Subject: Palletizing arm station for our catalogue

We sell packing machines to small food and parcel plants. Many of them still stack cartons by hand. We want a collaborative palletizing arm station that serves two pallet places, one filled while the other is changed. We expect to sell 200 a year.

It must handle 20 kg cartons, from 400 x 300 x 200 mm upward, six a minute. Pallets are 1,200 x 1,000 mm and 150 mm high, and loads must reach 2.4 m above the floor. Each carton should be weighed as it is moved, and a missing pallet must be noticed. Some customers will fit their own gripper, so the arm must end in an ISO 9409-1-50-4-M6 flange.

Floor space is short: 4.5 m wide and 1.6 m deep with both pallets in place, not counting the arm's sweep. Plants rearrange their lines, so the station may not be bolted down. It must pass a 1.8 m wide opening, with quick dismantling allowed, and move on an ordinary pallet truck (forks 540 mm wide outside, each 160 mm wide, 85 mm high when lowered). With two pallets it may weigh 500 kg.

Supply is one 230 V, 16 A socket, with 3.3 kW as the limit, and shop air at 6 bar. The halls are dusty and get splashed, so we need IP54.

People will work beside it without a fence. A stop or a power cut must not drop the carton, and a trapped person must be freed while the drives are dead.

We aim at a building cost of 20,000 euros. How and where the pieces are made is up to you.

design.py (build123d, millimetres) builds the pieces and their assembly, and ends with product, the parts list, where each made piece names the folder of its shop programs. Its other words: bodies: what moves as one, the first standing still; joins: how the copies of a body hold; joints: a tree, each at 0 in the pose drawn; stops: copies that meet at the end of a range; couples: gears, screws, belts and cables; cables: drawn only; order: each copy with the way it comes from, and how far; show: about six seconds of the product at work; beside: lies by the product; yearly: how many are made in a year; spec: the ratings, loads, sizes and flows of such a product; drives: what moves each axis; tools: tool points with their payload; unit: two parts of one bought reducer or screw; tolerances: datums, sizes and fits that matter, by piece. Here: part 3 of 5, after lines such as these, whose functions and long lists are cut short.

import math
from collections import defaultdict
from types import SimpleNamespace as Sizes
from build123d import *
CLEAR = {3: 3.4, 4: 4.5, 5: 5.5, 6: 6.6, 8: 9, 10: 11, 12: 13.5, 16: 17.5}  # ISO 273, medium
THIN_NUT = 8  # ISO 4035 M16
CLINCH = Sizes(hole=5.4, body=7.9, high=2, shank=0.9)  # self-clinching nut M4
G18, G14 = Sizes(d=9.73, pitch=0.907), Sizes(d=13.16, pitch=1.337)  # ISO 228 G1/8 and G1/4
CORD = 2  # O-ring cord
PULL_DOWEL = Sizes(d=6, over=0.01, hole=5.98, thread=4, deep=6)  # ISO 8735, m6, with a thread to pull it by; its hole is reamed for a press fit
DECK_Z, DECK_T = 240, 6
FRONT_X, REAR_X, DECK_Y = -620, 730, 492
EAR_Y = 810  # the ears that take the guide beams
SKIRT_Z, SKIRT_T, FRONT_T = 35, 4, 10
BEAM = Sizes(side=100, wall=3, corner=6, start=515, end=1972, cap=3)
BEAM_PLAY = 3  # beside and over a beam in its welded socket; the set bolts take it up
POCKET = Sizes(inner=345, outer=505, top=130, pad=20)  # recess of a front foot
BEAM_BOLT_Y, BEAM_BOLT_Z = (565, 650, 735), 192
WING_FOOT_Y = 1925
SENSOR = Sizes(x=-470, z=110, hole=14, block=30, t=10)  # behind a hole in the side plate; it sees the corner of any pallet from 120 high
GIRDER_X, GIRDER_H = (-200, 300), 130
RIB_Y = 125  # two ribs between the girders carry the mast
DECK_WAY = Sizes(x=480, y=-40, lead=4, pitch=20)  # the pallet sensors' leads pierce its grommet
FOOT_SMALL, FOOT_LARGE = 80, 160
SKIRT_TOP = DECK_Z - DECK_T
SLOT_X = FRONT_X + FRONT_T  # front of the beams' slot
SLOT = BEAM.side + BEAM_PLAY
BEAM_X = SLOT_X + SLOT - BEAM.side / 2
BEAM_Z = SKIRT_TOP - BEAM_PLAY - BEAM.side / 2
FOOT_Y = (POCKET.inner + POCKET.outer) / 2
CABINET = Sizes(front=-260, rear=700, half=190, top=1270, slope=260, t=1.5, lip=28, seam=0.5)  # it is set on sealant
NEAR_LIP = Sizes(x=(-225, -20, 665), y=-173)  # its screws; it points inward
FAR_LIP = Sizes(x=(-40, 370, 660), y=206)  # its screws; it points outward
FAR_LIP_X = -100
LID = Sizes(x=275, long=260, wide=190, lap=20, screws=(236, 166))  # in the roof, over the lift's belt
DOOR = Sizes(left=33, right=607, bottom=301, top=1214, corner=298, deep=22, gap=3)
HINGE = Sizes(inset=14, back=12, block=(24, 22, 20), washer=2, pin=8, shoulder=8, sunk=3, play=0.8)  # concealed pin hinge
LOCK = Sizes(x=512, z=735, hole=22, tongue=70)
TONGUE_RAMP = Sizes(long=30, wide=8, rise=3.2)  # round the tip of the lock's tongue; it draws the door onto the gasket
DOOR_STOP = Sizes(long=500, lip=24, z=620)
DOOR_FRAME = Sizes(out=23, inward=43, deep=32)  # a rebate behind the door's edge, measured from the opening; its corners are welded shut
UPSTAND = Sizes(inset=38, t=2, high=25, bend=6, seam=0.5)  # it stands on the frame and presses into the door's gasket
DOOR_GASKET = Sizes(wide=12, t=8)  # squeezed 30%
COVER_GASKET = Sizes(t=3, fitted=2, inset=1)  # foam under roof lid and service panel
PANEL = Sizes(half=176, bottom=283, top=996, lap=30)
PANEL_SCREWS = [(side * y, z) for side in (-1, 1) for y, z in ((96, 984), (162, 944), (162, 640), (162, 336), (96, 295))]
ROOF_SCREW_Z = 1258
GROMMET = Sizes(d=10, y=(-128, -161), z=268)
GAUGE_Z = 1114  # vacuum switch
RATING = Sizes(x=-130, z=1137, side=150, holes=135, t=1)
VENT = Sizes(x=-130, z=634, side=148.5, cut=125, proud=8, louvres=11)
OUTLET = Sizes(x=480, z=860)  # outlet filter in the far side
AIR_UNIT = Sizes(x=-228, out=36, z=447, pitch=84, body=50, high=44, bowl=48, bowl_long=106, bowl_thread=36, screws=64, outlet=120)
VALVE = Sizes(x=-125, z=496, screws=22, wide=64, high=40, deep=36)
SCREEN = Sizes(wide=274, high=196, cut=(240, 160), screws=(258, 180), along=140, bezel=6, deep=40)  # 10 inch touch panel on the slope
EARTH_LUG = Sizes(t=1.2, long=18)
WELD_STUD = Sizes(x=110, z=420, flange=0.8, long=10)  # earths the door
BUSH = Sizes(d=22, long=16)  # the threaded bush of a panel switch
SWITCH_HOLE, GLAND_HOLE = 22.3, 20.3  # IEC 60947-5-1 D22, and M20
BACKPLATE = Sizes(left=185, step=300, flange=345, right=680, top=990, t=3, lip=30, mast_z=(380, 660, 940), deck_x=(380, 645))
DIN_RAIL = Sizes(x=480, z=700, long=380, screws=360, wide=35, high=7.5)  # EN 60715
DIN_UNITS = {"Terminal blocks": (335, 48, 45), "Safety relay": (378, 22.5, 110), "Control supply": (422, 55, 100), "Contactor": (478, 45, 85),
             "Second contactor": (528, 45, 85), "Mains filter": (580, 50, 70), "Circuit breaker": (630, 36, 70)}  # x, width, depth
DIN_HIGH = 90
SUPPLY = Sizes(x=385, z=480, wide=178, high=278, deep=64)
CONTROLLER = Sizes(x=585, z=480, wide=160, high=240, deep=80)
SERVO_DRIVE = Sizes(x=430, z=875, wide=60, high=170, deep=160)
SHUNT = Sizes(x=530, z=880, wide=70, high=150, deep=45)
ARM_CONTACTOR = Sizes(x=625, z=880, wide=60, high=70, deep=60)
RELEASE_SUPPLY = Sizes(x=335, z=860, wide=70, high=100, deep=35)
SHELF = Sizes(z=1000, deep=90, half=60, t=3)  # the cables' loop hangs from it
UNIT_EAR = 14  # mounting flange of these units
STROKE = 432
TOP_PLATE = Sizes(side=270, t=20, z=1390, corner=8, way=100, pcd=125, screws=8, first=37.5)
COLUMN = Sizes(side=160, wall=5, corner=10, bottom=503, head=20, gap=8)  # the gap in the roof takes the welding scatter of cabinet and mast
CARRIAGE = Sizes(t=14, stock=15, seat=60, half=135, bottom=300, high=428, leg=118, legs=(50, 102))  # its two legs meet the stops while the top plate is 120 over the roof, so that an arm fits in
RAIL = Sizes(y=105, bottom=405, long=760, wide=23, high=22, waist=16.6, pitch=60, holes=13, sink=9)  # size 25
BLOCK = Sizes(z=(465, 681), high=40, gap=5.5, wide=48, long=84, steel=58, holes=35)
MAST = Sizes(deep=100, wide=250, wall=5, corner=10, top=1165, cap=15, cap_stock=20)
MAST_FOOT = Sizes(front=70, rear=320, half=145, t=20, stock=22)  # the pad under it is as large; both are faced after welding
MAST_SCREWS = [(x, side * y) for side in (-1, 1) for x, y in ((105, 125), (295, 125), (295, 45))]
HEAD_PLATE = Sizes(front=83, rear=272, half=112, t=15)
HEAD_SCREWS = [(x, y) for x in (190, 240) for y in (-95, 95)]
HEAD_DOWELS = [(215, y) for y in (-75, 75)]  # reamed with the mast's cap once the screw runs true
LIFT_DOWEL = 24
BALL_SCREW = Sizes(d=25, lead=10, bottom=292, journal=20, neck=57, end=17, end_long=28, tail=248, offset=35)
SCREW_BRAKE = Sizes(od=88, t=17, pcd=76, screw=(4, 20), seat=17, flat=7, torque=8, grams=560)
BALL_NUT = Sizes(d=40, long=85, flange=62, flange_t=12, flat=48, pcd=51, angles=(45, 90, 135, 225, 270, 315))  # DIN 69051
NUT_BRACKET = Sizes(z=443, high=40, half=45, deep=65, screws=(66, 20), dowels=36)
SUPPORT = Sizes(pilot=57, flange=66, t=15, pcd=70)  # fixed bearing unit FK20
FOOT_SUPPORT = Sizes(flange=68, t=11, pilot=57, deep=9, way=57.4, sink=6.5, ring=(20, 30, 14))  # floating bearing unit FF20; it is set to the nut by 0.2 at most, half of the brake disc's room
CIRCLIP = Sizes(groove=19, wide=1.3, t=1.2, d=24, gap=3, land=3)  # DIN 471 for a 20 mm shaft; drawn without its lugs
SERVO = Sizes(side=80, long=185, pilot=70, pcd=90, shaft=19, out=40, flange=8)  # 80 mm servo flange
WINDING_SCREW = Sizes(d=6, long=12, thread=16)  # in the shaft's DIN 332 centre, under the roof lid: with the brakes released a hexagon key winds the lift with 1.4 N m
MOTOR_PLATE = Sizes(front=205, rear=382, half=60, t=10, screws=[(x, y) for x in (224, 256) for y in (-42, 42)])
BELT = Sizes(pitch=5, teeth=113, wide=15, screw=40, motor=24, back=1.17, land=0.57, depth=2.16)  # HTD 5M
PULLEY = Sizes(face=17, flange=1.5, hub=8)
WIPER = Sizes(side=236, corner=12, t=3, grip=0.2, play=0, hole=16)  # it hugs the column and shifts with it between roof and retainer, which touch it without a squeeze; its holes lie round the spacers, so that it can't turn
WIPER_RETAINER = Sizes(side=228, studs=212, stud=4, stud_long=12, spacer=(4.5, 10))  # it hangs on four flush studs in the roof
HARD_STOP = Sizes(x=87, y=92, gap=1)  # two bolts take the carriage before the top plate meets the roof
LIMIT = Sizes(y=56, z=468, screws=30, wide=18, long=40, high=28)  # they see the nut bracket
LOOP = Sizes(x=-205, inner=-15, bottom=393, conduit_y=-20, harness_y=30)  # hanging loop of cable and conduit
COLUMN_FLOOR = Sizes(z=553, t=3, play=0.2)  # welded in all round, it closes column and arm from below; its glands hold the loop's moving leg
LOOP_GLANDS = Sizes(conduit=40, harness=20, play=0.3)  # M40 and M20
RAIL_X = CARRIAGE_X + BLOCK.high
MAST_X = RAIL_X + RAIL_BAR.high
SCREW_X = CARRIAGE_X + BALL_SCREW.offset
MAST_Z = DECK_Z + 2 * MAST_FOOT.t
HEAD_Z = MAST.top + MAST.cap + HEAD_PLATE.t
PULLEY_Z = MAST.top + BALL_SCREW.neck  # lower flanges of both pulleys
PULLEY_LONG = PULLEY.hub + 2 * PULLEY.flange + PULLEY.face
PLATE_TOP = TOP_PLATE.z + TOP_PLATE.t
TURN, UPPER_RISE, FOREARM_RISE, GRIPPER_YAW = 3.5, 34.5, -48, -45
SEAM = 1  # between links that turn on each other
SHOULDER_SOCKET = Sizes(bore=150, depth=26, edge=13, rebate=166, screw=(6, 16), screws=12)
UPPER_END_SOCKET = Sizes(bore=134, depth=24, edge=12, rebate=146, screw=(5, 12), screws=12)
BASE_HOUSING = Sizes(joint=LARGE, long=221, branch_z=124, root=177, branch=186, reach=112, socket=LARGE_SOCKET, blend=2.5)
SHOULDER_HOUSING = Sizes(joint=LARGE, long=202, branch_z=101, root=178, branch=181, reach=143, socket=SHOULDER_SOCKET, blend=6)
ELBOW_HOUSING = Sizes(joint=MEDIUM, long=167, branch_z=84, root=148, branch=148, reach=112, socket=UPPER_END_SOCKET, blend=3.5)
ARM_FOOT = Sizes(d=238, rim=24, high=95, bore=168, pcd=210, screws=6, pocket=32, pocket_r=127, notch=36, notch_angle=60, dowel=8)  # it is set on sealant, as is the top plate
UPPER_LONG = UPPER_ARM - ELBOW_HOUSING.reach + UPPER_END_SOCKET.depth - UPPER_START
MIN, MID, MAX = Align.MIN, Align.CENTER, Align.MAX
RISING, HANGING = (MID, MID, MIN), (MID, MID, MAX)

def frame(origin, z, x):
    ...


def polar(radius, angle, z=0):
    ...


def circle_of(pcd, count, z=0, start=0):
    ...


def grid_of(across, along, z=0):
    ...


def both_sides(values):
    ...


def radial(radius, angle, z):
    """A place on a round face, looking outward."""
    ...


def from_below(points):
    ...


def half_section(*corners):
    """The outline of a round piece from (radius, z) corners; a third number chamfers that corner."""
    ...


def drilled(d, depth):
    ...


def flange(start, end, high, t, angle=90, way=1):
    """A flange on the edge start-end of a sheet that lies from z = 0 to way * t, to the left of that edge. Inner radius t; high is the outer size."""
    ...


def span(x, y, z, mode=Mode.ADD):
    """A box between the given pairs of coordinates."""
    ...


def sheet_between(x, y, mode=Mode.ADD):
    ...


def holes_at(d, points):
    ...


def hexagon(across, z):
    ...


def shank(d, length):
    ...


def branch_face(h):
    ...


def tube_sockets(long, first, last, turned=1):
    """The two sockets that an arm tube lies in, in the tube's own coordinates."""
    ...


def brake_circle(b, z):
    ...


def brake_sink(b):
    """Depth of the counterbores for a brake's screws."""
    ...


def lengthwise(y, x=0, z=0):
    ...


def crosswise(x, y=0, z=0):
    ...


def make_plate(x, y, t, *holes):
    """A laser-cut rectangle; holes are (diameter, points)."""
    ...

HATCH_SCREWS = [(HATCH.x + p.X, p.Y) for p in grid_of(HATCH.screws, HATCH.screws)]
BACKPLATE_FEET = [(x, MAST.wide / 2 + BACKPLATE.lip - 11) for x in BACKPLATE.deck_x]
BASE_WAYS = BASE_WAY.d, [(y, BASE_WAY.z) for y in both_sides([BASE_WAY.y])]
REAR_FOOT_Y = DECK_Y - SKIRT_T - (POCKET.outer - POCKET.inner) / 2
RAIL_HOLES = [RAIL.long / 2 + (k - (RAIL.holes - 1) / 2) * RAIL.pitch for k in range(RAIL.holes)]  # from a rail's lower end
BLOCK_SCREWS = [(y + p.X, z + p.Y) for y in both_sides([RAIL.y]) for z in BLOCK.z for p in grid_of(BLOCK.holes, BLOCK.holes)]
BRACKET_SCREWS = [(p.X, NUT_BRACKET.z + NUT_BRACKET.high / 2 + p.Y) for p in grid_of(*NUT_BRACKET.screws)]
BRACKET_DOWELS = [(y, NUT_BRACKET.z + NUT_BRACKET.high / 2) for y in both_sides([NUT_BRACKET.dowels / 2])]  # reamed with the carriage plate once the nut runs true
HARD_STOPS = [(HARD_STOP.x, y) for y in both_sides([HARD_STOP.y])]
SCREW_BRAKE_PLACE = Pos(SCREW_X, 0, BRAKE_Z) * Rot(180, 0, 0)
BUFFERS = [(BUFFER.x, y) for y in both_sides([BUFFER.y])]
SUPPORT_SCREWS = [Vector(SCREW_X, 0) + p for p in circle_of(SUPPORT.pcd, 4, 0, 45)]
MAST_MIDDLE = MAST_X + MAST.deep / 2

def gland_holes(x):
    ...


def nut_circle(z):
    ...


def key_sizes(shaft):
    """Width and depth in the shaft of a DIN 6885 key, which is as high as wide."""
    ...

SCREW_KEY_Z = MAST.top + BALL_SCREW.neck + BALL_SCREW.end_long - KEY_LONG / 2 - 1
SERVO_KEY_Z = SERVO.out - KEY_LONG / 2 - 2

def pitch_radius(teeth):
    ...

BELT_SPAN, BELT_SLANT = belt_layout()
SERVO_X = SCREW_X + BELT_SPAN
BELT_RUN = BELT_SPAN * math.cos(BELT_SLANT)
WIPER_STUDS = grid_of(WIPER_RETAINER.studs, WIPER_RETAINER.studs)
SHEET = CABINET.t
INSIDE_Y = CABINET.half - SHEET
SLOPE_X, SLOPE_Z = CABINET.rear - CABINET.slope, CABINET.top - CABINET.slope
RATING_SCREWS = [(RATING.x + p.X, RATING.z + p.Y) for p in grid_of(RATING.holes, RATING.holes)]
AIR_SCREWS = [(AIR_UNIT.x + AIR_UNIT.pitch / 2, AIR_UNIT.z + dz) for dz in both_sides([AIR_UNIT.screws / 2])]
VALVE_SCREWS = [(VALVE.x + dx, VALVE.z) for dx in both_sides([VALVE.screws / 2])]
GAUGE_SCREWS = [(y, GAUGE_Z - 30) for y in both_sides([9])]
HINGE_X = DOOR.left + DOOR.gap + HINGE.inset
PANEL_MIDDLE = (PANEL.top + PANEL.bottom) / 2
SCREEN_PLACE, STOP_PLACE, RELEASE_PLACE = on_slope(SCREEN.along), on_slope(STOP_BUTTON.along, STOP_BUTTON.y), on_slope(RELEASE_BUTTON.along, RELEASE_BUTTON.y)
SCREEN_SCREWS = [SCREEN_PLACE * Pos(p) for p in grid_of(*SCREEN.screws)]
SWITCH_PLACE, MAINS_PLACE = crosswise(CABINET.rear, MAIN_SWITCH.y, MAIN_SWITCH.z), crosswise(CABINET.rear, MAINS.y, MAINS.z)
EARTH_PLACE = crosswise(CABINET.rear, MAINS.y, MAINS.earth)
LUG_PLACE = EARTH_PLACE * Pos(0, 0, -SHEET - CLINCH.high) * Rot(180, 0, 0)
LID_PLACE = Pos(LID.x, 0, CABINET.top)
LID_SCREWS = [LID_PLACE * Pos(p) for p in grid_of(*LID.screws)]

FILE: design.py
ROOF_SCREW = frame((CABINET.front + SHEET, 0, ROOF_SCREW_Z), (-1, 0, 0), (0, 0, 1))


def door_corners(inset):
    d = DOOR
    left, right, bottom, top = d.left + inset, d.right - inset, d.bottom + inset, d.top - inset
    corner = d.corner - inset * (2 - math.sqrt(2))
    return [(left, bottom), (right, bottom), (right, top - corner), (right - corner, top), (left, top)]


def make_cabinet_side(near):
    """z = 0 is the face that looks to the near side."""
    c, foot = CABINET, DECK_Z + 2 * SHEET
    vent, lip, lip_x, screw = (VENT, NEAR_LIP, c.front, NEAR_LIP.y + c.half) if near else (OUTLET, FAR_LIP, FAR_LIP_X, FAR_LIP.y - INSIDE_Y)
    with BuildPart() as side:
        with BuildSketch():
            Polygon((c.front, foot), (c.rear, foot), (c.rear, SLOPE_Z), (SLOPE_X, c.top), (c.front, c.top), align=None)
            with Locations((vent.x, vent.z)):
                Rectangle(VENT.cut, VENT.cut, mode=Mode.SUBTRACT)
            if near:
                Polygon(*door_corners(0), align=None, mode=Mode.SUBTRACT)
                holes_at(CLINCH.hole, RATING_SCREWS + AIR_SCREWS)
                holes_at(CLEAR[4], VALVE_SCREWS)
                holes_at(13, [(AIR_UNIT.x + AIR_UNIT.outlet, AIR_UNIT.z)])
            else:  # before the lip it stands on the deck
                sheet_between((c.front, lip_x), (DECK_Z, foot))
                sheet_between((lip_x - 2 * SHEET, lip_x), (DECK_Z, foot + 2 * SHEET), Mode.SUBTRACT)
        extrude(amount=-SHEET)
        flange((lip_x, foot), (c.rear, foot), c.lip, SHEET, way=-1)
        with Locations(*[frame((x, DECK_Z, -screw), (0, -1, 0), (1, 0, 0)) for x in lip.x]):
            drilled(CLEAR[6] + 0.4, SHEET)
    return side.part


def lip_notch():
    """Front and rear stand on the deck. They step over the near side's lip with a seam that the sealant fills"""
    toe, top = CABINET.lip + CABINET.seam - CABINET.half, DECK_Z + SHEET + CABINET.seam
    return [(-INSIDE_Y, DECK_Z), (toe, DECK_Z), (toe, top), (SHEET - INSIDE_Y, top), (-INSIDE_Y, top + SHEET)]


def make_cabinet_front():
    p = PANEL
    with BuildPart() as front:
        with BuildSketch():
            sheet_between((-INSIDE_Y, INSIDE_Y), (DECK_Z, CABINET.top))
            Polygon(*lip_notch(), align=None, mode=Mode.SUBTRACT)
            with Locations((0, PANEL_MIDDLE)):
                RectangleRounded(2 * (p.half - p.lap), p.top - p.bottom - 2 * p.lap, 10, mode=Mode.SUBTRACT)
            holes_at(CLINCH.hole, PANEL_SCREWS + GAUGE_SCREWS)
            holes_at(CLEAR[4], [(0, ROOF_SCREW_Z)])
            holes_at(GROMMET.d, [(y, GROMMET.z) for y in GROMMET.y])
            holes_at(20, [(0, GAUGE_Z)])
        extrude(amount=SHEET)
    return front.part


def make_hood():
    """Roof, slope and rear in one sheet, drawn where it stands."""
    c, t = CABINET, SHEET
    tuck = t * math.tan(math.pi / 8)
    outer = [(c.front + t, ROOF_SCREW_Z - 12), (c.front + t, c.top), (SLOPE_X, c.top), (c.rear, SLOPE_Z), (c.rear, DECK_Z)]
    inner = [(c.front + 2 * t, ROOF_SCREW_Z - 12), (c.front + 2 * t, c.top - t), (SLOPE_X - tuck, c.top - t), (c.rear - t, SLOPE_Z - tuck), (c.rear - t, DECK_Z)]
    with BuildPart() as hood:
        with BuildSketch(Plane.XZ):
            with BuildLine():
                FilletPolyline(*outer, radius=2 * t)
                FilletPolyline(*inner, radius=t)
                Line(outer[0], inner[0])
                Line(outer[-1], inner[-1])
            make_face()
        extrude(amount=INSIDE_Y, both=True)
        with BuildSketch(Plane.YZ.offset(c.rear)):
            Polygon(*lip_notch(), align=None)
        extrude(amount=-t, mode=Mode.SUBTRACT)
        with BuildSketch(Plane.XY.offset(c.top)):
            RectangleRounded(COLUMN.side + 2 * COLUMN.gap, COLUMN.side + 2 * COLUMN.gap, COLUMN.corner + COLUMN.gap)
            with Locations((LID.x, 0)):
                RectangleRounded(LID.long - 2 * LID.lap, LID.wide - 2 * LID.lap, 10)
            with Locations(*WIPER_STUDS):
                Circle(WIPER_RETAINER.stud / 2)
        extrude(amount=-t, mode=Mode.SUBTRACT)
        with Locations(SCREEN_PLACE):
            Box(*SCREEN.cut, t, align=HANGING, mode=Mode.SUBTRACT)
        with Locations(*SCREEN_SCREWS, *LID_SCREWS, ROOF_SCREW, EARTH_PLACE):
            drilled(CLINCH.hole, t)
        with Locations(STOP_PLACE, RELEASE_PLACE, SWITCH_PLACE):
            drilled(SWITCH_HOLE, t)
        with Locations(MAINS_PLACE):
            drilled(GLAND_HOLE, t)
    return hood.part


def make_roof_lid():
    return make_plate(both_sides([LID.long / 2]), both_sides([LID.wide / 2]), SHEET, (CLEAR[4], grid_of(*LID.screws)))


def make_service_panel():
    p = PANEL
    return make_plate((-p.half, p.half), (p.bottom, p.top), SHEET, (CLEAR[4], PANEL_SCREWS))


def make_cover_gasket(wide, high, lap, screws):
    """It sticks under the rim of a cover of this size, whose middle is the origin."""
    g = COVER_GASKET
    with BuildPart() as gasket:
        with BuildSketch():
            Rectangle(wide - 2 * g.inset, high - 2 * g.inset)
            Rectangle(wide - 2 * lap, high - 2 * lap, mode=Mode.SUBTRACT)
            holes_at(CLEAR[4], screws)
        extrude(amount=-g.t)
    return gasket.part


def make_lid_gasket():
    return make_cover_gasket(LID.long, LID.wide, LID.lap, grid_of(*LID.screws))


def make_panel_gasket():
    p = PANEL
    return make_cover_gasket(2 * p.half, p.top - p.bottom, p.lap, [(y, z - PANEL_MIDDLE) for y, z in PANEL_SCREWS])


def make_rating_plate():
    half = RATING.side / 2
    return make_plate((-half, half), (-half, half), RATING.t, (CLEAR[4], grid_of(RATING.holes, RATING.holes)))


def make_cable_shelf():
    s = SHELF
    return make_plate((CABINET.front + SHEET, CABINET.front + s.deep), (-s.half, s.half), s.t, *gland_holes(LOOP.x))


def make_door():
    """A pan; its outer face is z = 0."""
    corners = door_corners(DOOR.gap + 2 * SHEET)
    with BuildPart() as door:
        with BuildSketch():
            Polygon(*corners, align=None)
            holes_at(SWITCH_HOLE, [(LOCK.x, LOCK.z)])
        extrude(amount=-SHEET)
        for start, end in zip(corners, corners[1:] + corners[:1]):
            relief = (Vector(end) - Vector(start)).normalized() * SHEET
            flange(Vector(start) + relief, Vector(end) - relief, DOOR.deep, SHEET, way=-1)
        with Locations(frame((HINGE_X, DOOR.top, -HINGE.back), (0, 1, 0), (1, 0, 0))):
            drilled(HINGE.pin + 0.2, DOOR.top - DOOR.bottom)
    return door.part


def make_door_frame():
    """A pan with a window; the back of its floor is z = 0, and its flanges are welded to the near side."""
    f = DOOR_FRAME
    corners = door_corners(SHEET - f.out)
    with BuildPart() as pan:
        with BuildSketch():
            Polygon(*corners, align=None)
            Polygon(*door_corners(f.inward), align=None, mode=Mode.SUBTRACT)
        extrude(amount=SHEET)
        for start, end in zip(corners, corners[1:] + corners[:1]):
            relief = (Vector(end) - Vector(start)).normalized() * SHEET
            flange(Vector(start) + relief, Vector(end) - relief, f.deep, SHEET)
    return pan.part


def upstand_line(offset):
    """The upstand's centre line, or the line that far inside it."""
    with BuildSketch() as outline:
        Polygon(*door_corners(UPSTAND.inset + offset), align=None)
        fillet(outline.vertices(), UPSTAND.bend - offset)
    return outline.sketch


UPSTAND_SEAM = Vector((DOOR.left + DOOR.right) / 2, DOOR.bottom + UPSTAND.inset)

def make_upstand():
    """A hoop of flat bar; its seam is welded shut."""
    u = UPSTAND
    with BuildPart() as hoop:
        with BuildSketch():
            add(upstand_line(-u.t / 2))
            add(upstand_line(u.t / 2), mode=Mode.SUBTRACT)
            with Locations(UPSTAND_SEAM):
                Rectangle(u.seam, 2 * u.t, mode=Mode.SUBTRACT)
        extrude(amount=u.high)
    return hoop.part


def make_door_gasket():
    """It sticks on the door's inner face, which is z = 0."""
    g = DOOR_GASKET
    with BuildPart() as gasket:
        with BuildSketch():
            add(upstand_line(-g.wide / 2))
            Polygon(*door_corners(UPSTAND.inset + g.wide / 2), align=None, mode=Mode.SUBTRACT)
        extrude(amount=-g.t)
    return gasket.part


def make_door_stop():
    s, leg = DOOR_STOP, DOOR.deep - 2 * SHEET
    with BuildPart() as stop:
        span((0, leg), (-s.long / 2, s.long / 2), (0, SHEET))
        flange((leg, -s.long / 2), (leg, s.long / 2), s.lip, SHEET)
    return stop.part


def make_hinge_block():
    """The hinge's axis is z; the washer lies on z = 0."""
    wide, deep, high = HINGE.block
    wall = SHEET - HINGE.back
    with BuildPart() as block:
        span((-wide / 2, wide / 2), (wall, wall + deep), (-high, 0))
        drilled(HINGE.pin + 0.1, HINGE.sunk)
        drilled(6, high)
    return block.part


def make_hinge_pin():
    """ISO 7379; z = 0 is the end of its shoulder."""
    h = HINGE
    with BuildPart() as pin:
        revolve(half_section((0, h.shoulder + 5.5), (6.5, h.shoulder + 5.5, 0.5), (6.5, h.shoulder), (h.pin / 2, h.shoulder), (h.pin / 2, 0), (3, 0), *shank(6, 11)), Axis.Z)
        extrude(hexagon(4, h.shoulder + 5.5), amount=-3, mode=Mode.SUBTRACT)
    return pin.part


FRAME_Z = -SHEET - DOOR_FRAME.deep
TONGUE_Z = FRAME_Z - 0.1  # the tongue runs behind the door's frame, and holds the gasket squeezed


def make_lock_housing():
    with BuildPart() as housing:
        with BuildSketch():
            SlotOverall(76, 34, rotation=90)
        extrude(amount=7, taper=15)
        Cylinder(LOCK.hole / 2, -TONGUE_Z - 0.1, align=HANGING)
        Hole(6.05)
    return housing.part


def make_lock_handle():
    with BuildPart() as handle:
        revolve(half_section((0, TONGUE_Z), (6, TONGUE_Z), (6, 7.05), (13, 7.05), (13, 42, 3), (0, 42)), Axis.Z)
        with BuildSketch(Plane.XY.offset(30)):
            with Locations((0, -24)):
                SlotOverall(70, 15, rotation=90)
        extrude(amount=10)
        span((-4, 4), (-4, 4), (TONGUE_Z - 3.8, TONGUE_Z))
        span((-0.8, 0.8), (-4, 4), (36, 42), Mode.SUBTRACT)  # keyhole
        with Locations(*from_below([(0, 0, TONGUE_Z - 3.8)])):
            drilled(6, 12)
    return handle.part


def make_door_key():
    """It sticks in the handle, and the spare hangs from its bow."""
    with BuildPart() as key:
        with BuildSketch(Plane.YZ):
            sheet_between((-3.9, 3.9), (36, 50))
            sheet_between((-24, -8), (57, 59))
            sheet_between((-62, -30), (54.5, 61.5))
            with Locations((0, 58), (-28, 58)):
                Circle(11)
        extrude(amount=0.75, both=True)
    return key.part


def make_lock_tongue():
    r = TONGUE_RAMP
    with BuildPart() as tongue:
        with BuildSketch():
            with Locations((LOCK.tongue / 2 - 5, 0)):
                RectangleRounded(LOCK.tongue + 10, 20, 6)
            Rectangle(8, 8, mode=Mode.SUBTRACT)
        extrude(amount=-4)
        with BuildSketch(Plane.YZ.offset(LOCK.tongue - r.long)):
            Polygon((10 - r.wide, 0), (10, -r.rise), (10, 0), align=None)
            mirror(about=Plane.YZ)
        extrude(amount=r.long, mode=Mode.SUBTRACT)
        with BuildSketch(Plane.XZ):
            Polygon((LOCK.tongue - r.wide, 0), (LOCK.tongue, -r.rise), (LOCK.tongue, 0), align=None)
        extrude(amount=10, both=True, mode=Mode.SUBTRACT)
    return tongue.part


def make_vent(fan):
    """A louvred grille with its filter mat; four barbs on its sleeve hold it in the wall, whose outer face is z = 0."""
    v = VENT
    sleeve, deep, pitch = v.cut - 0.4, 62 if fan else 24, (v.side - 16) / v.louvres
    with BuildPart() as vent:
        with BuildSketch():
            RectangleRounded(v.side, v.side, 4)
        extrude(amount=v.proud)
        chamfer(vent.edges().group_by(Axis.Z)[-1], 1.5)
        with Locations(*[Pos(0, (k - (v.louvres - 1) / 2) * pitch, v.proud / 2) * Rot(35, 0, 0) for k in range(v.louvres)]):
            Box(v.side - 16, 5, 2.2 * v.proud, mode=Mode.SUBTRACT)
        with BuildSketch():
            Rectangle(sleeve, sleeve)
            Rectangle(sleeve - 3, sleeve - 3, mode=Mode.SUBTRACT)
        extrude(amount=-deep)
        with BuildSketch(Plane.YZ) as barb:
            Polygon((sleeve / 2 - 0.5, -SHEET), (v.cut / 2 + 0.5, -SHEET), (sleeve / 2 - 0.5, -SHEET - 6), align=None)
        for turn in range(0, 360, 90):
            extrude(barb.sketch.rotate(Axis.Z, turn), amount=6, both=True)
        if fan:
            with BuildSketch(Plane.XY.offset(-deep)):
                Rectangle(sleeve, sleeve)
                Circle(57, mode=Mode.SUBTRACT)
                Circle(21)
                with PolarLocations(0, 4, 45):
                    Rectangle(60, 5, align=(MIN, MID))
            extrude(amount=25)
    return vent.part


def make_air_unit():
    """Filter regulator, with the origin in its middle, and lubricator, on their wall bracket."""
    a = AIR_UNIT
    with BuildPart() as unit:
        with BuildSketch(Plane.XY.offset(-a.high / 2)):
            with Locations((0, 0), (a.pitch, 0)):
                RectangleRounded(a.body, a.body, 8)
        extrude(amount=a.high)
        span((0, a.pitch), (-14, 14), (-14, 14))
        span((a.pitch / 2 - 8, a.pitch / 2 + 8), (0, a.out), (-14, 14))
        span((a.pitch / 2 - 12, a.pitch / 2 + 12), (a.out - 3, a.out), (-a.screws / 2 - 8, a.screws / 2 + 8))
        revolve(half_section((0, 0), (20, 0), (20, 40), (15, 44), (17, 46), (16, 77, 2), (0, 77)), Axis.Z)
        with Locations((a.pitch, 0, 0)):
            Cylinder(9, 44, align=RISING)
        with Locations((a.outlet - 8, 0, 0)):
            Cylinder(8, 30, rotation=(0, 90, 0))
        with Locations(frame((a.outlet, 0, 0), (0, 1, 0), (1, 0, 0))):
            Cylinder(6, a.out + 12, align=RISING)
        with Locations(*[frame((a.pitch / 2, a.out - 3, z), (0, -1, 0), (1, 0, 0)) for z in both_sides([a.screws / 2])]):
            drilled(CLEAR[4], 3)
        with Locations(*from_below([(x, 0, -a.high / 2) for x in (0, a.pitch)])):
            drilled(a.bowl_thread, 10)
        with Locations(radial(a.body / 2, 180, 0)):
            drilled(G14.d, 11)
        with Locations(radial(a.body / 2, 270, 0)):
            drilled(G18.d, 9)
    return unit.part


def make_air_bowl():
    r, long = AIR_UNIT.bowl / 2, AIR_UNIT.bowl_long
    with BuildPart() as bowl:
        revolve(half_section((0, 8), (AIR_UNIT.bowl_thread / 2, 8), (AIR_UNIT.bowl_thread / 2, 0), (r, 0), (r, -14), (r - 1.5, -16), (r - 1.5, -long, 7), (0, -long)), Axis.Z)
        for turn in (45, 135, 225, 315):  # sight slots in the guard
            with BuildSketch(Plane(radial(r - 4, turn, -long / 2 - 4))):
                SlotOverall(66, 8)
            extrude(amount=4, mode=Mode.SUBTRACT)
        span((-5, 5), (-r - 2, 3 - r), (-30, -4))  # latch of the guard
    return bowl.part


def make_air_gauge():
    with BuildPart() as gauge:
        revolve(half_section((0, -7), (G18.d / 2, -7), (G18.d / 2, 0), (7, 0), (7, 16), (25, 16, 2), (25, 41, 1), (22, 41), (22, 40), (0, 40)), Axis.Z)
    return gauge.part


def make_slide_valve():
    with BuildPart() as valve:
        revolve(half_section((0, -9), (G14.d / 2, -9), (G14.d / 2, 0), (8, 0), (8, 12), (16, 12, 2), (16, 22), (14, 24), (14, 36), (16, 38), (16, 48, 2),
                             (G14.d / 2, 48), (G14.d / 2, 37), (0, 37)), Axis.Z)
    return valve.part


def make_air_inlet():
    with BuildPart() as inlet:
        extrude(hexagon(19, 0), amount=10)
        revolve(half_section((0, -9), (G14.d / 2, -9), (G14.d / 2, 0), (8, 0), (8, 18), (11, 18, 1), (11, 36, 2), (4, 36), (4, 20), (0, 20)), Axis.Z)
    return inlet.part


def make_valve_block():
    """Two solenoid valves on a manifold, which lies on z = 0."""
    v = VALVE
    with BuildPart() as block:
        Box(v.wide, v.high, v.deep / 2, align=RISING)
        with Locations(*[(x, 0, v.deep / 2) for x in both_sides([v.wide / 4])]):
            Box(18, v.high + 30, v.deep / 2, align=RISING)
        with Locations(*from_below([(x, 0, 0) for x in both_sides([v.screws / 2])])):
            drilled(4, 10)
    return block.part


def make_vacuum_switch():
    """On its angle bracket; the wall is z = 0 and y is up."""
    with BuildPart() as switch:
        span((-16, 16), (-16, 16), (0, 34))
        with BuildSketch(Plane.YZ):
            Polygon((-16, 0), (-16, 28), (-38, 2), (-38, 0), align=None)
        extrude(amount=16, both=True)
        span((-14.5, 14.5), (-38, -18), (2, 34), Mode.SUBTRACT)
        Cylinder(8, 12, align=HANGING)
        with Locations(*[(y, z - GAUGE_Z, 2) for y, z in GAUGE_SCREWS]):
            drilled(CLEAR[4], 2)
    return switch.part


def make_switch_display():
    with BuildPart() as display:
        Box(24, 11, 0.6, align=RISING)
    return display.part


def make_grommet():
    r = GROMMET.d / 2
    with BuildPart() as grommet:
        revolve(half_section((0, 0.8), (r - 2, 0.8), (r - 2, 2), (r + 2.5, 2, 1), (r + 2.5, 0), (r, 0), (r, -SHEET), (r + 0.7, -SHEET), (r - 1, -SHEET - 3), (r - 2, -SHEET - 3), (r - 2, 0), (0, 0)), Axis.Z)
    return grommet.part


def make_touch_panel():
    s = SCREEN
    with BuildPart() as panel:
        with BuildSketch():
            RectangleRounded(s.wide, s.high, 6)
            holes_at(CLEAR[4], grid_of(*s.screws))
        extrude(amount=s.bezel)
        Box(s.cut[0] - 2, s.cut[1] - 2, s.deep, align=HANGING)
        with Locations((0, 0, s.bezel)):
            Box(222, 126, 1, align=HANGING, mode=Mode.SUBTRACT)
    return panel.part


def make_stop_button():
    with BuildPart() as button:
        revolve(half_section((0, -BUSH.long), (BUSH.d / 2, -BUSH.long), (BUSH.d / 2, 0), (15, 0), (15, 12, 1), (11, 12), (11, 20), (20, 22), (20, 33, 4), (0, 34)), Axis.Z)
    return button.part


def make_release_button():
    """Its key lies sunk in a collar."""
    with BuildPart() as button:
        revolve(half_section((0, -BUSH.long), (BUSH.d / 2, -BUSH.long), (BUSH.d / 2, 0), (15, 0), (15, 16, 1), (12, 16), (12, 10), (0, 10)), Axis.Z)
    return button.part


def make_main_switch():
    with BuildPart() as switch:
        Box(48, 48, 4, align=RISING)
        Cylinder(18, 12, align=RISING)
        Box(10, 40, 28, align=RISING)
        Cylinder(BUSH.d / 2, BUSH.long, align=HANGING)
    return switch.part


def make_contact_block():
    with BuildPart() as block:
        Box(36, 44, 42, align=HANGING)
    return block.part


def make_gland(thread, bore):
    r = thread / 2
    with BuildPart() as gland:
        extrude(hexagon(thread + 4, 0), amount=5)
        revolve(half_section((0, -9), (r, -9), (r, 5), (r + 1.5, 5), (r + 1.5, thread + 4, 3), (0, thread + 4)), Axis.Z)
        Hole(bore / 2)
    return gland.part


def make_earth_lug():
    """A crimped ring lug with a serrated washer; its barrel points along x."""
    with BuildPart() as lug:
        with BuildSketch():
            Circle(4.5)
            sheet_between((0, EARTH_LUG.long), (-2, 2))
            holes_at(4.3, [(0, 0)])
        extrude(amount=EARTH_LUG.t)
        with Locations(radial(EARTH_LUG.long, 0, 2.5)):
            Cylinder(2.5, 9, align=HANGING)
    return lug.part


def make_weld_stud():
    with BuildPart() as stud:
        Cylinder(2.75, WELD_STUD.flange, align=RISING)
        Cylinder(2, WELD_STUD.long, align=RISING)
    return stud.part


def make_mains_plug():
    """IEC 60309, 16 A; the cord enters at z = 0."""
    with BuildPart() as plug:
        revolve(half_section((0, 0), (14, 0, 2), (25, 50), (25, 85), (21.7, 85), (21.7, 121), (19, 121), (19, 87), (0, 87)), Axis.Z)
        with Locations(*circle_of(17.5, 3, 87)):
            Cylinder(2.5, 30, align=RISING)
    return plug.part


# ================================================================ electrics on the backplate
BACKPLATE_Y = MAST.wide / 2
PLATE_UNITS = {"Arm supply": SUPPLY, "Controller": CONTROLLER, "Servo drive": SERVO_DRIVE, "Shunt regulator": SHUNT, "Arm contactor": ARM_CONTACTOR, "Release supply": RELEASE_SUPPLY}
RAIL_SCREWS = [(DIN_RAIL.x + dx, DIN_RAIL.z) for dx in both_sides([DIN_RAIL.screws / 2])]


def unit_screws(u):
    return grid_of(u.wide - 20, u.high + UNIT_EAR)


BACKPLATE_NUTS = RAIL_SCREWS + [(u.x + p.X, u.z + p.Y) for u in PLATE_UNITS.values() for p in unit_screws(u)]


def make_backplate():
    """z = 0 is the face that carries the units."""
    b, foot = BACKPLATE, DECK_Z + 2 * BACKPLATE.t
    with BuildPart() as plate:
        with BuildSketch():
            sheet_between((b.left, b.right), (b.step, b.top))
            sheet_between((b.flange, b.right), (foot, b.step))
            holes_at(CLEAR[5], [(MAST_MIDDLE, z) for z in b.mast_z])
            holes_at(CLINCH.hole, BACKPLATE_NUTS)
        extrude(amount=-b.t)
        flange((b.flange, foot), (b.right, foot), b.lip, b.t, way=-1)
        with Locations(*[frame((x, DECK_Z, BACKPLATE_Y - y), (0, -1, 0), (1, 0, 0)) for x, y in BACKPLATE_FEET]):
            drilled(CLEAR[6] + 0.4, b.t)
    return plate.part


def make_plate_unit(u):
    with BuildPart() as unit:
        with BuildSketch():
            Rectangle(u.wide, u.high + 2 * UNIT_EAR)
            holes_at(CLEAR[4], unit_screws(u))
        extrude(amount=2)
        Box(u.wide, u.high, u.deep, align=RISING)
        with Locations(*[(0, 12 * k, u.deep) for k in range(-2, 3)]):  # cooling slots
            Box(u.wide - 24, 4, 2, align=HANGING, mode=Mode.SUBTRACT)
    return unit.part


def make_din_rail():
    r = DIN_RAIL
    half = [(r.wide / 2, r.high), (r.wide / 2, r.high - 1), (13.5, r.high - 1), (13.5, 0)]
    with BuildPart() as rail:
        with BuildSketch(Plane.YZ):
            Polygon((12.5, 1), (12.5, r.high), *half, *[(-y, z) for y, z in half[::-1]], (-12.5, r.high), (-12.5, 1), align=None)
        extrude(amount=r.long / 2, both=True)
        with Locations(*[(x, 0, 1) for x in both_sides([r.screws / 2])]):
            drilled(CLEAR[4], 1)
    return rail.part


def make_din_unit(name):
    """Its two claws grip the rail's lips; z = 0 is the backplate."""
    _, wide, deep = DIN_UNITS[name]
    lip, top = DIN_RAIL.wide / 2, DIN_RAIL.high
    with BuildPart() as unit:
        span((-wide / 2, wide / 2), (-DIN_HIGH / 2, DIN_HIGH / 2), (top, deep))
        span((-wide / 2, wide / 2), (-22, 22), (deep, deep + 6))
        with BuildSketch(Plane.YZ):
            Polygon((lip, top), (lip, top - 1), (lip - 0.7, top - 1), (lip + 0.5, top - 4), (lip + 1.5, top - 4), (lip + 1.5, top), align=None)
            mirror(about=Plane.YZ)
        extrude(amount=wide / 2, both=True)
    return unit.part


# ================================================================ where each copy lies, and the order of assembly
X, Y, UP = Vector(1, 0, 0), Vector(0, 1, 0), Vector(0, 0, 1)
FLIP = Rot(180, 0, 0)
PLACES, BODIES, JOINS, GROUPS = defaultdict(list), defaultdict(list), [], []
STANDARD = {}  # piece: its standard's name


def axis_of(place):
    return Plane(place).z_dir


def xyz(vector):
    return [round(value, 4) + 0 for value in vector]


def standard(kind, norm, size):
    STANDARD[f"{kind} {size}"] = f"{norm} {size}"
    return f"{kind} {size}"


def cap_screw(d, length):
    return standard("Cap screw", "ISO4762", f"M{d}x{length}")


def countersunk_screw(d, length):
    return standard("Countersunk screw", "ISO10642", f"M{d}x{length}")


def button_screw(d, length):
    return standard("Button screw", "ISO7380", f"M{d}x{length}")


def set_screw(d, length):
    return standard("Set screw", "ISO4026", f"M{d}x{length}")


def dowel(d, length):
    return standard("Dowel", "ISO2338", f"{d}x{length}")


def pull_dowel(length):
    return f"Pull dowel {PULL_DOWEL.d}x{length}"


def o_ring(bore):
    return standard("O-ring", "ORING", f"{bore - 2 * CORD}x{CORD}")


class Bench:
    """A sub-assembly: it places copies on a body and notes the steps that put them there."""

    def __init__(self, name, body="frame"):
        self.name, self.body, self.steps = name, body, []

    def place(self, piece, at, body=None):
        PLACES[piece].append(at)
        copy = f"{piece}-{len(PLACES[piece])}"
        BODIES[body or self.body].append(copy)
        return copy

    def put(self, copies, way=None, travel=None, **words):
        self.steps.append({"put": copies, **({"from": xyz(way), "travel": travel} if way else {}), **words})

    def fit(self, piece, at, way=None, travel=60, body=None, **joins):
        """One copy; a keyword names a join and the copy or copies at its other side."""
        copy = self.place(piece, at, body)
        self.put([copy], way, travel)
        JOINS.extend([copy, other, kind] for kind, others in joins.items() for other in ([others] if isinstance(others, str) else others))
        return copy

    def unit(self, parts, way=None, travel=60):
        """The parts of one bought unit, as (piece, place, body)."""
        copies = [self.place(*part) for part in parts]
        self.put(copies, way, travel)
        return copies

    def drive_in(self, piece, places, travel=60, body=None, press=None):
        """Screws, nuts and pins: each comes along its own axis."""
        ways = defaultdict(list)
        for at in places:
            ways[tuple(xyz(axis_of(at)))].append(self.place(piece, at, body))
        for way, copies in ways.items():
            self.put(copies, Vector(way), travel)
            JOINS.extend([copy, press, "press"] for copy in copies if press)

    def reach_in(self, piece, at, *path, body=None):
        """A copy whose way has several moves, given from its place outward."""
        self.put([self.place(piece, at, body)], path=[xyz(move) for move in path])

    def stretch_on(self, piece, at, body=None):
        self.put([self.place(piece, at, body)], in_place="opened")

    def take(self, other, way=None, travel=60):
        GROUPS.append({"group": other.name, "steps": other.steps})
        self.put([f"@{other.name}"], way, travel)


def on(place, points, lift=0):
    return [place * (p if isinstance(p, Location) else Pos(tuple(p))) * Pos(0, 0, lift) for p in points]


# ---------------------------------------------------------------- base
def screw_in_foot(bench, size, d, x, y, under):
    foot = Bench(f"foot {len(GROUPS)}")
    foot.unit([(f"{size} levelling foot", Pos(x, y, 0)), (f"{size} foot sole", Pos(x, y, 0))])
    foot.fit(standard("Thin nut", "ISO4035", "M16"), Pos(x, y, under - THIN_NUT), UP)
    bench.take(foot, -UP, 60)


def sensor_place(side):
    return frame((SENSOR.x, side * (DECK_Y - SKIRT_T), SENSOR.z), Y * side, X)


def build_base():
    base = Bench("base")
    deck = base.fit("Deck", Pos(0, 0, SKIRT_TOP))
    cross = base.fit("Cross plate", crosswise(SLOT_X + SLOT), -UP, 220, weld=deck)
    rear = base.fit("Rear plate", crosswise(REAR_X - SKIRT_T), -UP, 220, weld=deck)
    sides = [base.fit("Side plate", lengthwise(y), -UP, 220, weld=[deck, cross, rear]) for y in (SKIRT_T - DECK_Y, DECK_Y)]
    girders = [base.fit("Girder", crosswise(x - DECK_T / 2), -UP, 220, weld=[deck, *sides]) for x in GIRDER_X]
    for y in both_sides([RIB_Y]):
        base.fit("Rib", lengthwise(y + DECK_T / 2), -UP, 220, weld=[deck, *girders])
    front = base.fit("Front plate", crosswise(FRONT_X), -UP, 220, weld=deck)
    base.fit("Mast pad", Pos(0, 0, DECK_Z), UP, weld=deck)
    for side, side_plate in zip((-1, 1), sides):
        middle, rear_foot = SLOT_X + SLOT / 2, (REAR_X - SKIRT_T - SLOT / 2, side * REAR_FOOT_Y)
        cheek = base.fit("Pocket cheek", lengthwise(side * (POCKET.inner - SKIRT_T / 2) + SKIRT_T / 2), -UP, 220, weld=[deck, front, cross])
        base.fit("Foot pad", Pos(middle, side * FOOT_Y, POCKET.top), -UP, 130, weld=[front, cross, cheek])
        base.fit("Foot pad", Pos(*rear_foot, POCKET.top), -UP, 130, weld=[rear, side_plate])
        base.fit("Ear saddle", Pos(middle, side * (EAR_Y + POCKET.outer) / 2, BEAM_Z - BEAM.side / 2), -UP, 130, weld=[front, cross])
        base.fit("Sensor block", sensor_place(side) * FLIP, Y * -side, 20, weld=side_plate)
        base.fit("Pallet sensor", sensor_place(side), Y * -side, 20)
        screw_in_foot(base, "Small", FOOT_SMALL, middle, side * FOOT_Y, POCKET.top)
        screw_in_foot(base, "Small", FOOT_SMALL, *rear_foot, POCKET.top)
    for y, z in BASE_WAYS[1]:
        for x, girder in zip(GIRDER_X, girders):
            base.fit("Long cable bush", crosswise(x + DECK_T / 2, y, z), X, 15, snap=girder)
    base.fit("Deck grommet", Pos(DECK_WAY.x, DECK_WAY.y, DECK_Z), UP, 15, snap=deck)
    return base


def beam_place(side):
    return frame((BEAM_X, side * BEAM.start, BEAM_Z), (0, side, 0), UP)


def set_bolt(bench, face, out):
    """A bolt whose head stands this far out of the face, with its lock nut."""
    bolt = Bench(f"set bolt {len(GROUPS)}")
    bolt.fit(standard("Hexagon bolt", "ISO4017", "M10x30"), face * Pos(0, 0, out))
    bolt.fit(standard("Nut", "ISO4032", "M10"), face, -axis_of(face), 30)
    bench.take(bolt, axis_of(face), 30)


def add_guide_beam(station, side, hand):
    wing, under = Bench(f"{hand} wing"), BEAM_Z - BEAM.side / 2
    beam = wing.fit("Guide beam", beam_place(side))
    wing.fit("Beam block", Pos(BEAM_X, side * WING_FOOT_Y, under + BEAM.wall), Y * side, 110, weld=beam)
    wing.fit("Beam cap", beam_place(side) * Pos(0, 0, BEAM.end - BEAM.start), Y * side, weld=beam)
    screw_in_foot(wing, "Large", FOOT_LARGE, BEAM_X, side * WING_FOOT_Y, under)
    station.take(wing, Y * side, 320)
    for y in BEAM_BOLT_Y:
        set_bolt(station, frame((FRONT_X, side * y, BEAM_BOLT_Z), -X, UP), 30 - FRONT_T - BEAM_PLAY)


# ---------------------------------------------------------------- lift
SCREW_TURN = math.degrees(math.pi / 2 - BELT_SLANT + BELT.pitch / 2 / pitch_radius(BELT.screw))  # a groove of each pulley meets a tooth
SERVO_TURN = math.degrees(math.pi / 2 - BELT_SLANT - (BELT.pitch / 2 - BELT_RUN) / pitch_radius(BELT.motor))
SERVO_PLACE = Pos(SERVO_X, 0, HEAD_Z)


def limit_place(z):
    return frame((MAST_X, LIMIT.y, z), -X, UP)


def key_pulley(bench, piece, at, shaft, key_z, hub, body):
    """at lies on the shaft with x toward its key seat; hub is the pulley's place there."""
    wide, deep = key_sizes(shaft)
    key = at * frame((shaft / 2 - deep, 0, key_z), X, UP)
    bench.fit(f"Key {wide}x{wide}", key, axis_of(key), 12, body)
    bench.fit(piece, at * hub, UP, 35, body)
    bench.drive_in(set_screw(5, 6), [at * hub * radial(shaft / 2 - deep + wide + 6, 0, PULLEY.hub / 2)], 10, body)


def fit_gland(bench, name, nut, at, t):
    bench.drive_in(name, [at], 20)
    bench.drive_in(nut, [at * Pos(0, 0, -t) * FLIP], 20)


LOOP_LINES = ("Conduit gland", LOOP_GLANDS.conduit, LOOP.conduit_y), ("Harness gland", LOOP_GLANDS.harness, LOOP.harness_y)


def add_lift(station):
    mast = Bench("mast")
    foot = mast.fit("Mast foot", Pos(0, 0, MAST_Z - MAST_FOOT.t))
    tube = mast.fit("Mast", Pos(MAST_MIDDLE, 0, MAST_Z), UP, weld=foot)
    mast.fit("Mast cap", Pos(MAST_MIDDLE, 0, MAST.top), UP, weld=tube)
    rails = [frame((RAIL_X, y, RAIL.bottom), -X, UP) for y in both_sides([RAIL.y])]
    for at in rails:
        mast.fit("Rail bar", at, -X, 120, weld=tube)
    for at in rails:
        mast.fit("Profile rail", at, -X, 100)
        mast.drive_in(cap_screw(6, 25), on(at, [(x, 0) for x in RAIL_HOLES], RAIL.high - RAIL.sink))
    station.take(mast, UP)
    station.drive_in(cap_screw(12, 35), on(Pos(0, 0, MAST_Z), MAST_SCREWS))
    station.drive_in("Buffer", on(Pos(0, 0, MAST_Z), BUFFERS), 20)
    for at in on(Pos(0, 0, MAST_Z), HARD_STOPS):
        set_bolt(station, at, CARRIAGE.bottom - HARD_STOP.gap - MAST_Z - 6.4)
    for at in rails:
        for z in BLOCK.z:
            station.fit("Rail block", at * Pos(z - RAIL.bottom, 0, 0), UP, RAIL.long, "carriage")
    for z in (LIMIT.z, LIMIT.z + STROKE):
        station.fit("Limit sensor", limit_place(z), -X)
        station.drive_in(cap_screw(4, 12), on(limit_place(z), [(x, 0) for x in both_sides([LIMIT.screws / 2])], 6))

    spindle = Bench("spindle", "carriage")
    screw, nut = Pos(SCREW_X, 0, MAST.top) * Rot(0, 0, SCREW_TURN), Pos(SCREW_X, 0, NUT_BRACKET.z)
    journal, _ = spindle.unit([("Ball screw", screw, "ball screw"), ("Ball nut", nut)])
    spindle.fit("Nut bracket", nut, UP, 950)
    spindle.drive_in(cap_screw(6, 25), on(nut, from_below(nut_circle(-BALL_NUT.flange_t))))
    seat = Pos(SCREW_X, 0, BALL_SCREW.bottom - FOOT_SUPPORT.ring[2])
    _, inner = spindle.unit([("Foot support", Pos(SCREW_X, 0, MAST_Z), "frame"), ("Foot support inner ring", seat, "ball screw")], -UP, 55)
    JOINS.append([inner, journal, "press"])
    spindle.fit("Circlip", seat * Pos(0, 0, -CIRCLIP.t), -UP, 40, "ball screw", snap=journal)
    station.take(spindle, UP, 950)
    for at in on(Pos(0, 0, MAST_Z), SUPPORT_SCREWS, FOOT_SUPPORT.t - FOOT_SUPPORT.sink):  # from the side, under the nut bracket
        station.reach_in(cap_screw(5, 10), at, UP * 18, Y * math.copysign(15, at.position.Y), X * -150)
    station.unit([("Screw brake", SCREW_BRAKE_PLACE), ("Screw brake disc", SCREW_BRAKE_PLACE * Rot(0, 0, -SCREW_TURN), "ball screw")], -UP, 40)  # from below, onto the stub
    station.drive_in(cap_screw(*SCREW_BRAKE.screw), on(SCREW_BRAKE_PLACE, brake_circle(SCREW_BRAKE, SCREW_BRAKE.t - brake_sink(SCREW_BRAKE))), 45)
    station.fit("Blanking plug", Pos(SCREW_X, 0, SKIRT_TOP) * FLIP, -UP, 15, snap="Deck-1")
    station.fit("Hatch cover", Pos(0, 0, DECK_Z), UP, 20)
    station.drive_in(button_screw(6, 10), on(Pos(0, 0, DECK_Z), HATCH_SCREWS, SHEET), 20)

    column = Bench("column", "carriage")
    tube = column.fit("Column", Pos(0, 0, COLUMN.bottom))
    column.fit("Column head", Pos(0, 0, TOP_PLATE.z - COLUMN.head), UP, weld=tube)
    plate = column.fit("Carriage plate", crosswise(COLUMN.side / 2), X, weld=tube)
    floor = Bench("column floor", "carriage")
    sheet = floor.fit("Column floor", Pos(0, 0, COLUMN_FLOOR.z))
    for _, size, y in LOOP_LINES:
        floor.fit(f"Weld nut M{size}", Pos(LOOP.inner, y, COLUMN_FLOOR.z + COLUMN_FLOOR.t), UP, 20, weld=sheet)
    column.take(floor, -UP, 70)
    JOINS.append([sheet, tube, "weld"])
    for gland, _, y in LOOP_LINES:
        column.drive_in(gland, [Pos(LOOP.inner, y, COLUMN_FLOOR.z) * FLIP], 70)
    station.take(column, -X, 100)
    face = crosswise(COLUMN.side / 2)
    station.drive_in(cap_screw(6, 20), [at * FLIP for at in on(face, BLOCK_SCREWS)], 30, "carriage")
    station.drive_in(cap_screw(8, 30), [at * FLIP for at in on(face, BRACKET_SCREWS)], 40, "carriage")
    station.drive_in(pull_dowel(LIFT_DOWEL), [at * FLIP for at in on(face, BRACKET_DOWELS, LIFT_DOWEL)], 30, "carriage", press=plate)

    head, top = Bench("head"), Pos(0, 0, HEAD_Z)
    head.fit("Head plate", top * Pos(0, 0, -HEAD_PLATE.t))
    head.drive_in("Buffer", [at * FLIP for at in on(top, BUFFERS, -HEAD_PLATE.t)], 20)
    station.take(head, UP, 130)
    station.drive_in(cap_screw(10, 30), on(top, HEAD_SCREWS))
    station.drive_in(pull_dowel(LIFT_DOWEL), on(top, HEAD_DOWELS, -LIFT_DOWEL), 30, press="Head plate-1")
    support = top * Pos(SCREW_X, 0, 0)
    station.unit([("Support housing", support), ("Support inner rings", support, "ball screw")], UP, 100)
    station.drive_in(cap_screw(6, 25), on(top, SUPPORT_SCREWS, SUPPORT.t - 0.5))
    station.drive_in("Spindle lock nut", [support * Pos(0, 0, SUPPORT.t)], 50, "ball screw")
    key_pulley(station, "Screw pulley", screw, BALL_SCREW.end, SCREW_KEY_Z - MAST.top, Pos(0, 0, BALL_SCREW.neck + PULLEY_LONG) * FLIP, "ball screw")

    drive, shaft = Bench("lift drive"), SERVO_PLACE * Rot(0, 0, SERVO_TURN)
    drive.unit([("Lift motor", SERVO_PLACE), ("Lift motor shaft", shaft, "lift motor")])
    drive.fit("Motor plate", top, UP)
    drive.drive_in(cap_screw(6, 16), on(SERVO_PLACE, from_below(circle_of(SERVO.pcd, 4, -SERVO.flange, 45))), 30)
    key_pulley(drive, "Motor pulley", shaft, SERVO.shaft, SERVO_KEY_Z, Pos(0, 0, PULLEY_Z - PULLEY.hub - HEAD_Z), "lift motor")
    drive.drive_in(cap_screw(WINDING_SCREW.d, WINDING_SCREW.long), [shaft * Pos(0, 0, SERVO.out)], 25, "lift motor")
    station.take(drive, UP, 260)
    station.put([station.place("Timing belt", Pos(SCREW_X, 0, PULLEY_Z + PULLEY.flange + PULLEY.face / 2))], in_place="wound")
    station.drive_in(cap_screw(8, 20), on(top, MOTOR_PLATE.screws, MOTOR_PLATE.t))


# ---------------------------------------------------------------- electrics and cabinet
PLATE_FACE, NEAR_WALL = lengthwise(BACKPLATE_Y), lengthwise(-CABINET.half)
AIR_PLACE = Pos(AIR_UNIT.x, -CABINET.half - AIR_UNIT.out, AIR_UNIT.z)
VALVE_PLACE = frame((VALVE.x, -INSIDE_Y, VALVE.z), Y, -X)
LOCK_PLACE = NEAR_WALL * Pos(LOCK.x, LOCK.z, 0)
HINGE_Y = HINGE.back - CABINET.half
STUD_PLACE = NEAR_WALL * Pos(WELD_STUD.x, WELD_STUD.z, -SHEET) * FLIP
DOOR_LUG = STUD_PLACE * Pos(0, 0, WELD_STUD.flange)


def on_front(y, z):
    return frame((CABINET.front, y, z), -X, -Y)


def add_electrics(station):
    panel = Bench("electrics")
    plate = panel.fit("Backplate", PLATE_FACE)
    panel.drive_in(standard("Clinch nut", "CLINCH", "M4"), [at * FLIP for at in on(PLATE_FACE, BACKPLATE_NUTS, -BACKPLATE.t)], 10, press=plate)
    for name, u in PLATE_UNITS.items():
        at = PLATE_FACE * Pos(u.x, u.z, 0)
        panel.fit(name, at, -Y)
        panel.drive_in(cap_screw(4, 8), on(at, unit_screws(u), 2), 20)
    rail = panel.fit("DIN rail", PLATE_FACE * Pos(DIN_RAIL.x, DIN_RAIL.z, 0), -Y)
    panel.drive_in(cap_screw(4, 8), on(PLATE_FACE, RAIL_SCREWS, 1), 20)
    for name, (x, _, _) in DIN_UNITS.items():
        panel.fit(name, PLATE_FACE * Pos(x, DIN_RAIL.z, 0), -Y, 20, snap=rail)
    station.take(panel, Y, 320)
    station.drive_in(cap_screw(5, 10), [at * FLIP for at in on(PLATE_FACE, [(MAST_MIDDLE, z) for z in BACKPLATE.mast_z], -BACKPLATE.t)], 20)
    station.drive_in(cap_screw(6, 12), on(Pos(0, 0, DECK_Z), BACKPLATE_FEET, BACKPLATE.t), 20)

def add_cabinet(station):
    panel_screws, gauge_screws = [on_front(*p) for p in PANEL_SCREWS], [on_front(*p) for p in GAUGE_SCREWS]
    rating_screws, air_screws = on(NEAR_WALL, RATING_SCREWS), on(NEAR_WALL, AIR_SCREWS)

    def sheet_with_nuts(piece, at, places):
        sheet = Bench(piece.lower())
        sheet.copy = sheet.fit(piece, at)
        sheet.drive_in(standard("Clinch nut", "CLINCH", "M4"), [p * Pos(0, 0, -SHEET) * FLIP for p in places], 10, press=sheet.copy)
        return sheet

    def fasten(places, grip, length=8):
        box.drive_in(button_screw(4, length), [at * Pos(0, 0, grip) for at in places], 20)

    box = sheet_with_nuts("Cabinet front", crosswise(CABINET.front), panel_screws + gauge_screws)
    front = box.copy
    box.fit("Cable shelf", Pos(0, 0, SHELF.z), X, 40, weld=front)
    for gland, size, y in LOOP_LINES:
        fit_gland(box, gland, f"Gland nut M{size}", Pos(LOOP.x, y, SHELF.z + SHELF.t), SHELF.t)
    top = sheet_with_nuts("Hood", Location(), [*SCREEN_SCREWS, *LID_SCREWS, ROOF_SCREW, EARTH_PLACE])
    roof, room = Pos(0, 0, CABINET.top - SHEET), WIPER.t + WIPER.play
    studs = on(roof, from_below(WIPER_STUDS))
    for at in studs:
        top.fit(standard("Clinch stud", "STUD", f"M{WIPER_RETAINER.stud}x{WIPER_RETAINER.stud_long}"), at * Pos(0, 0, -SHEET), UP, 15, press=top.copy)
    top.drive_in("Wiper spacer", studs, 15)
    top.fit("Column wiper", roof * Pos(0, 0, -room), -UP, 20)
    top.fit("Wiper retainer", roof * Pos(0, 0, -room), -UP, 20)
    top.drive_in(standard("Nut", "ISO4032", f"M{WIPER_RETAINER.stud}"), [at * Pos(0, 0, room + SHEET) for at in studs], 15)
    box.take(top, UP)
    side = sheet_with_nuts("Near side", NEAR_WALL, rating_screws + air_screws)
    near, drop = side.copy, DOOR.gap - HINGE.washer
    side.fit("Door stop", frame((DOOR.right + SHEET, -INSIDE_Y, DOOR_STOP.z), -X, Y), Y, 40, weld=near)
    hinges = Pos(HINGE_X, HINGE_Y, DOOR.bottom + drop), frame((HINGE_X, HINGE_Y, DOOR.top - drop + HINGE.play), -UP, -X)
    for at in hinges:
        side.fit("Hinge block", at, Y, 40, weld=near)
    rebate = Bench("door frame")
    pan = rebate.fit("Door frame", NEAR_WALL * Pos(0, 0, FRAME_Z))
    rebate.fit("Upstand", NEAR_WALL * Pos(0, 0, FRAME_Z + SHEET), -Y, 40, weld=pan)
    side.take(rebate, Y, 40)
    JOINS.append([pan, near, "weld"])
    box.take(side, -Y, 80)
    JOINS.extend([[top.copy, front, "weld"], [near, front, "weld"], [near, top.copy, "weld"]])
    box.fit("Far side", lengthwise(INSIDE_Y), Y, 80, weld=[front, top.copy])
    fasten([ROOF_SCREW], SHEET)
    fasten([EARTH_PLACE], 0, 12)
    box.fit("Earth lug", LUG_PLACE, -X, 15)
    box.drive_in(standard("Nut", "ISO4032", "M4"), [LUG_PLACE * Pos(0, 0, EARTH_LUG.t)], 15)
    box.fit("Rating plate", NEAR_WALL * Pos(RATING.x, RATING.z, 0), -Y)
    fasten(rating_screws, RATING.t)
    box.fit("Filter fan", NEAR_WALL * Pos(VENT.x, VENT.z, 0), -Y, 80, snap=near)
    box.fit("Outlet filter", frame((OUTLET.x, CABINET.half, OUTLET.z), Y, -X), Y, 40, snap="Far side-1")
    box.reach_in("Valve block", VALVE_PLACE, Y * 100, X * -200)
    fasten(on(NEAR_WALL, VALVE_SCREWS), 0)
    half = AIR_UNIT.body / 2
    box.unit([("Air service unit", AIR_PLACE), *[("Air bowl", AIR_PLACE * Pos(x, 0, -AIR_UNIT.high / 2)) for x in (0, AIR_UNIT.pitch)], ("Air gauge", AIR_PLACE * lengthwise(-half)),
              ("Slide valve", AIR_PLACE * radial(half, 180, 0)), ("Air inlet", AIR_PLACE * radial(half + 48, 180, 0))], -Y, 40)
    fasten(air_screws, 3)
    gauge = on_front(0, GAUGE_Z)
    box.unit([("Vacuum switch", gauge), ("Main display", gauge * Pos(0, 7, 34)), ("Set point display", gauge * Pos(0, -7, 34))], -X, 30)
    fasten(gauge_screws, 2)
    for y in GROMMET.y:
        box.fit("Grommet", on_front(y, GROMMET.z), -X, 15, snap=front)
    box.fit("Touch panel", SCREEN_PLACE, axis_of(SCREEN_PLACE))
    fasten(SCREEN_SCREWS, SCREEN.bezel, 12)
    for name, at in (("Stop button", STOP_PLACE), ("Release button", RELEASE_PLACE), ("Main switch", SWITCH_PLACE)):
        box.drive_in(name, [at], 30)
        box.drive_in("Panel nut M22", [at * Pos(0, 0, -SHEET) * FLIP], 25)
        box.fit(f"{name} contacts", at * Pos(0, 0, -BUSH.long), -axis_of(at), 15)
    fit_gland(box, "Mains gland", "Gland nut M20", MAINS_PLACE, SHEET)
    station.take(box, UP, TOP_PLATE.z - DECK_Z + 20)
    for x in NEAR_LIP.x:  # by the service opening, or by the door
        way_out = [UP * 120, Y * -NEAR_LIP.y, X * -300] if x < 0 else [UP * 120, Y * 40, X * (500 - x), Y * -120]
        station.reach_in(cap_screw(6, 10), Pos(x, NEAR_LIP.y, DECK_Z + SHEET), *way_out)
    station.drive_in(cap_screw(6, 10), [Pos(x, FAR_LIP.y, DECK_Z + SHEET) for x in FAR_LIP.x], 20)
    lid, under, over = Bench("roof lid"), Pos(0, 0, COVER_GASKET.fitted), Pos(0, 0, COVER_GASKET.fitted + SHEET)
    sheet = lid.fit("Roof lid", LID_PLACE * under)
    lid.fit("Lid gasket", LID_PLACE * under, -UP, 10, glue=sheet)
    station.take(lid, UP)
    station.drive_in(button_screw(4, 8), [at * over for at in LID_SCREWS], 20)

    door = Bench("door", "door")
    leaf = door.fit("Door", NEAR_WALL)
    door.fit("Earth stud", STUD_PLACE, Y, 15, weld=leaf)
    door.fit("Door gasket", NEAR_WALL * Pos(0, 0, -SHEET), Y, 30, glue=leaf)
    door.fit("Earth lug", DOOR_LUG, Y, 15)
    door.drive_in(standard("Nut", "ISO4032", "M4"), [DOOR_LUG * Pos(0, 0, EARTH_LUG.t)], 15)
    door.unit([("Lock housing", LOCK_PLACE), ("Lock handle", LOCK_PLACE, "lock"), ("Door key", LOCK_PLACE, "lock")], -Y, 40)
    door.drive_in("Panel nut M22", [LOCK_PLACE * Pos(0, 0, -SHEET) * FLIP], 35)
    for at in hinges:
        station.fit("Hinge washer", at, axis_of(at), 10)
    station.take(door, -Y, 50)
    station.drive_in("Hinge pin", [at * Pos(0, 0, -HINGE.sunk) for at in hinges], 25)
    station.reach_in("Lock tongue", LOCK_PLACE * Pos(0, 0, TONGUE_Z), Y * 14, X * -950, body="lock")  # between the carriage plate and the edge of the service opening
    station.reach_in(button_screw(6, 10), LOCK_PLACE * Pos(0, 0, TONGUE_Z - 4) * FLIP, Y * 18, X * -950, body="lock")
    panel = Bench("service panel")
    sheet = panel.fit("Service panel", crosswise(CABINET.front - COVER_GASKET.fitted - SHEET))
    panel.fit("Panel gasket", on_front(0, PANEL_MIDDLE) * under, X, 10, glue=sheet)
    station.take(panel, -X)
    station.drive_in(button_screw(4, 8), [at * over for at in panel_screws], 20)


# ---------------------------------------------------------------- arm
AHEAD = -polar(1, TURN)
ASIDE = AHEAD.cross(UP)


def rising(angle):
    return AHEAD * math.cos(math.radians(angle)) + UP * math.sin(math.radians(angle))


def joint_behind(socket, branch):
    """The joint whose output flange lies in this socket, with its own branch pointing that way."""
    return frame((socket * Pos(0, 0, SEAM)).position, axis_of(socket), branch)


def socket_before(joint, x):
    """The socket that takes this joint's output flange."""
    return frame((joint * Pos(0, 0, -SEAM)).position, axis_of(joint), x)


FOOT_PLACE = Pos(0, 0, PLATE_TOP)
FOOT_SOCKET = FOOT_PLACE * Pos(0, 0, ARM_FOOT.high)
J1_PLACE = joint_behind(FOOT_SOCKET, ASIDE)
J2_SOCKET = J1_PLACE * branch_face(BASE_HOUSING)
J2_PLACE = joint_behind(J2_SOCKET, rising(UPPER_RISE))
UPPER_PLACE = J2_PLACE * branch_face(SHOULDER_HOUSING) * Pos(0, 0, -SHOULDER_SOCKET.depth)
UPPER_SOCKETS = on(UPPER_PLACE, tube_sockets(UPPER_LONG, SHOULDER_SOCKET, UPPER_END_SOCKET))
J3_PLACE = UPPER_SOCKETS[1] * branch_face(ELBOW_HOUSING).inverse()
J3_SOCKET = socket_before(J3_PLACE, rising(FOREARM_RISE))
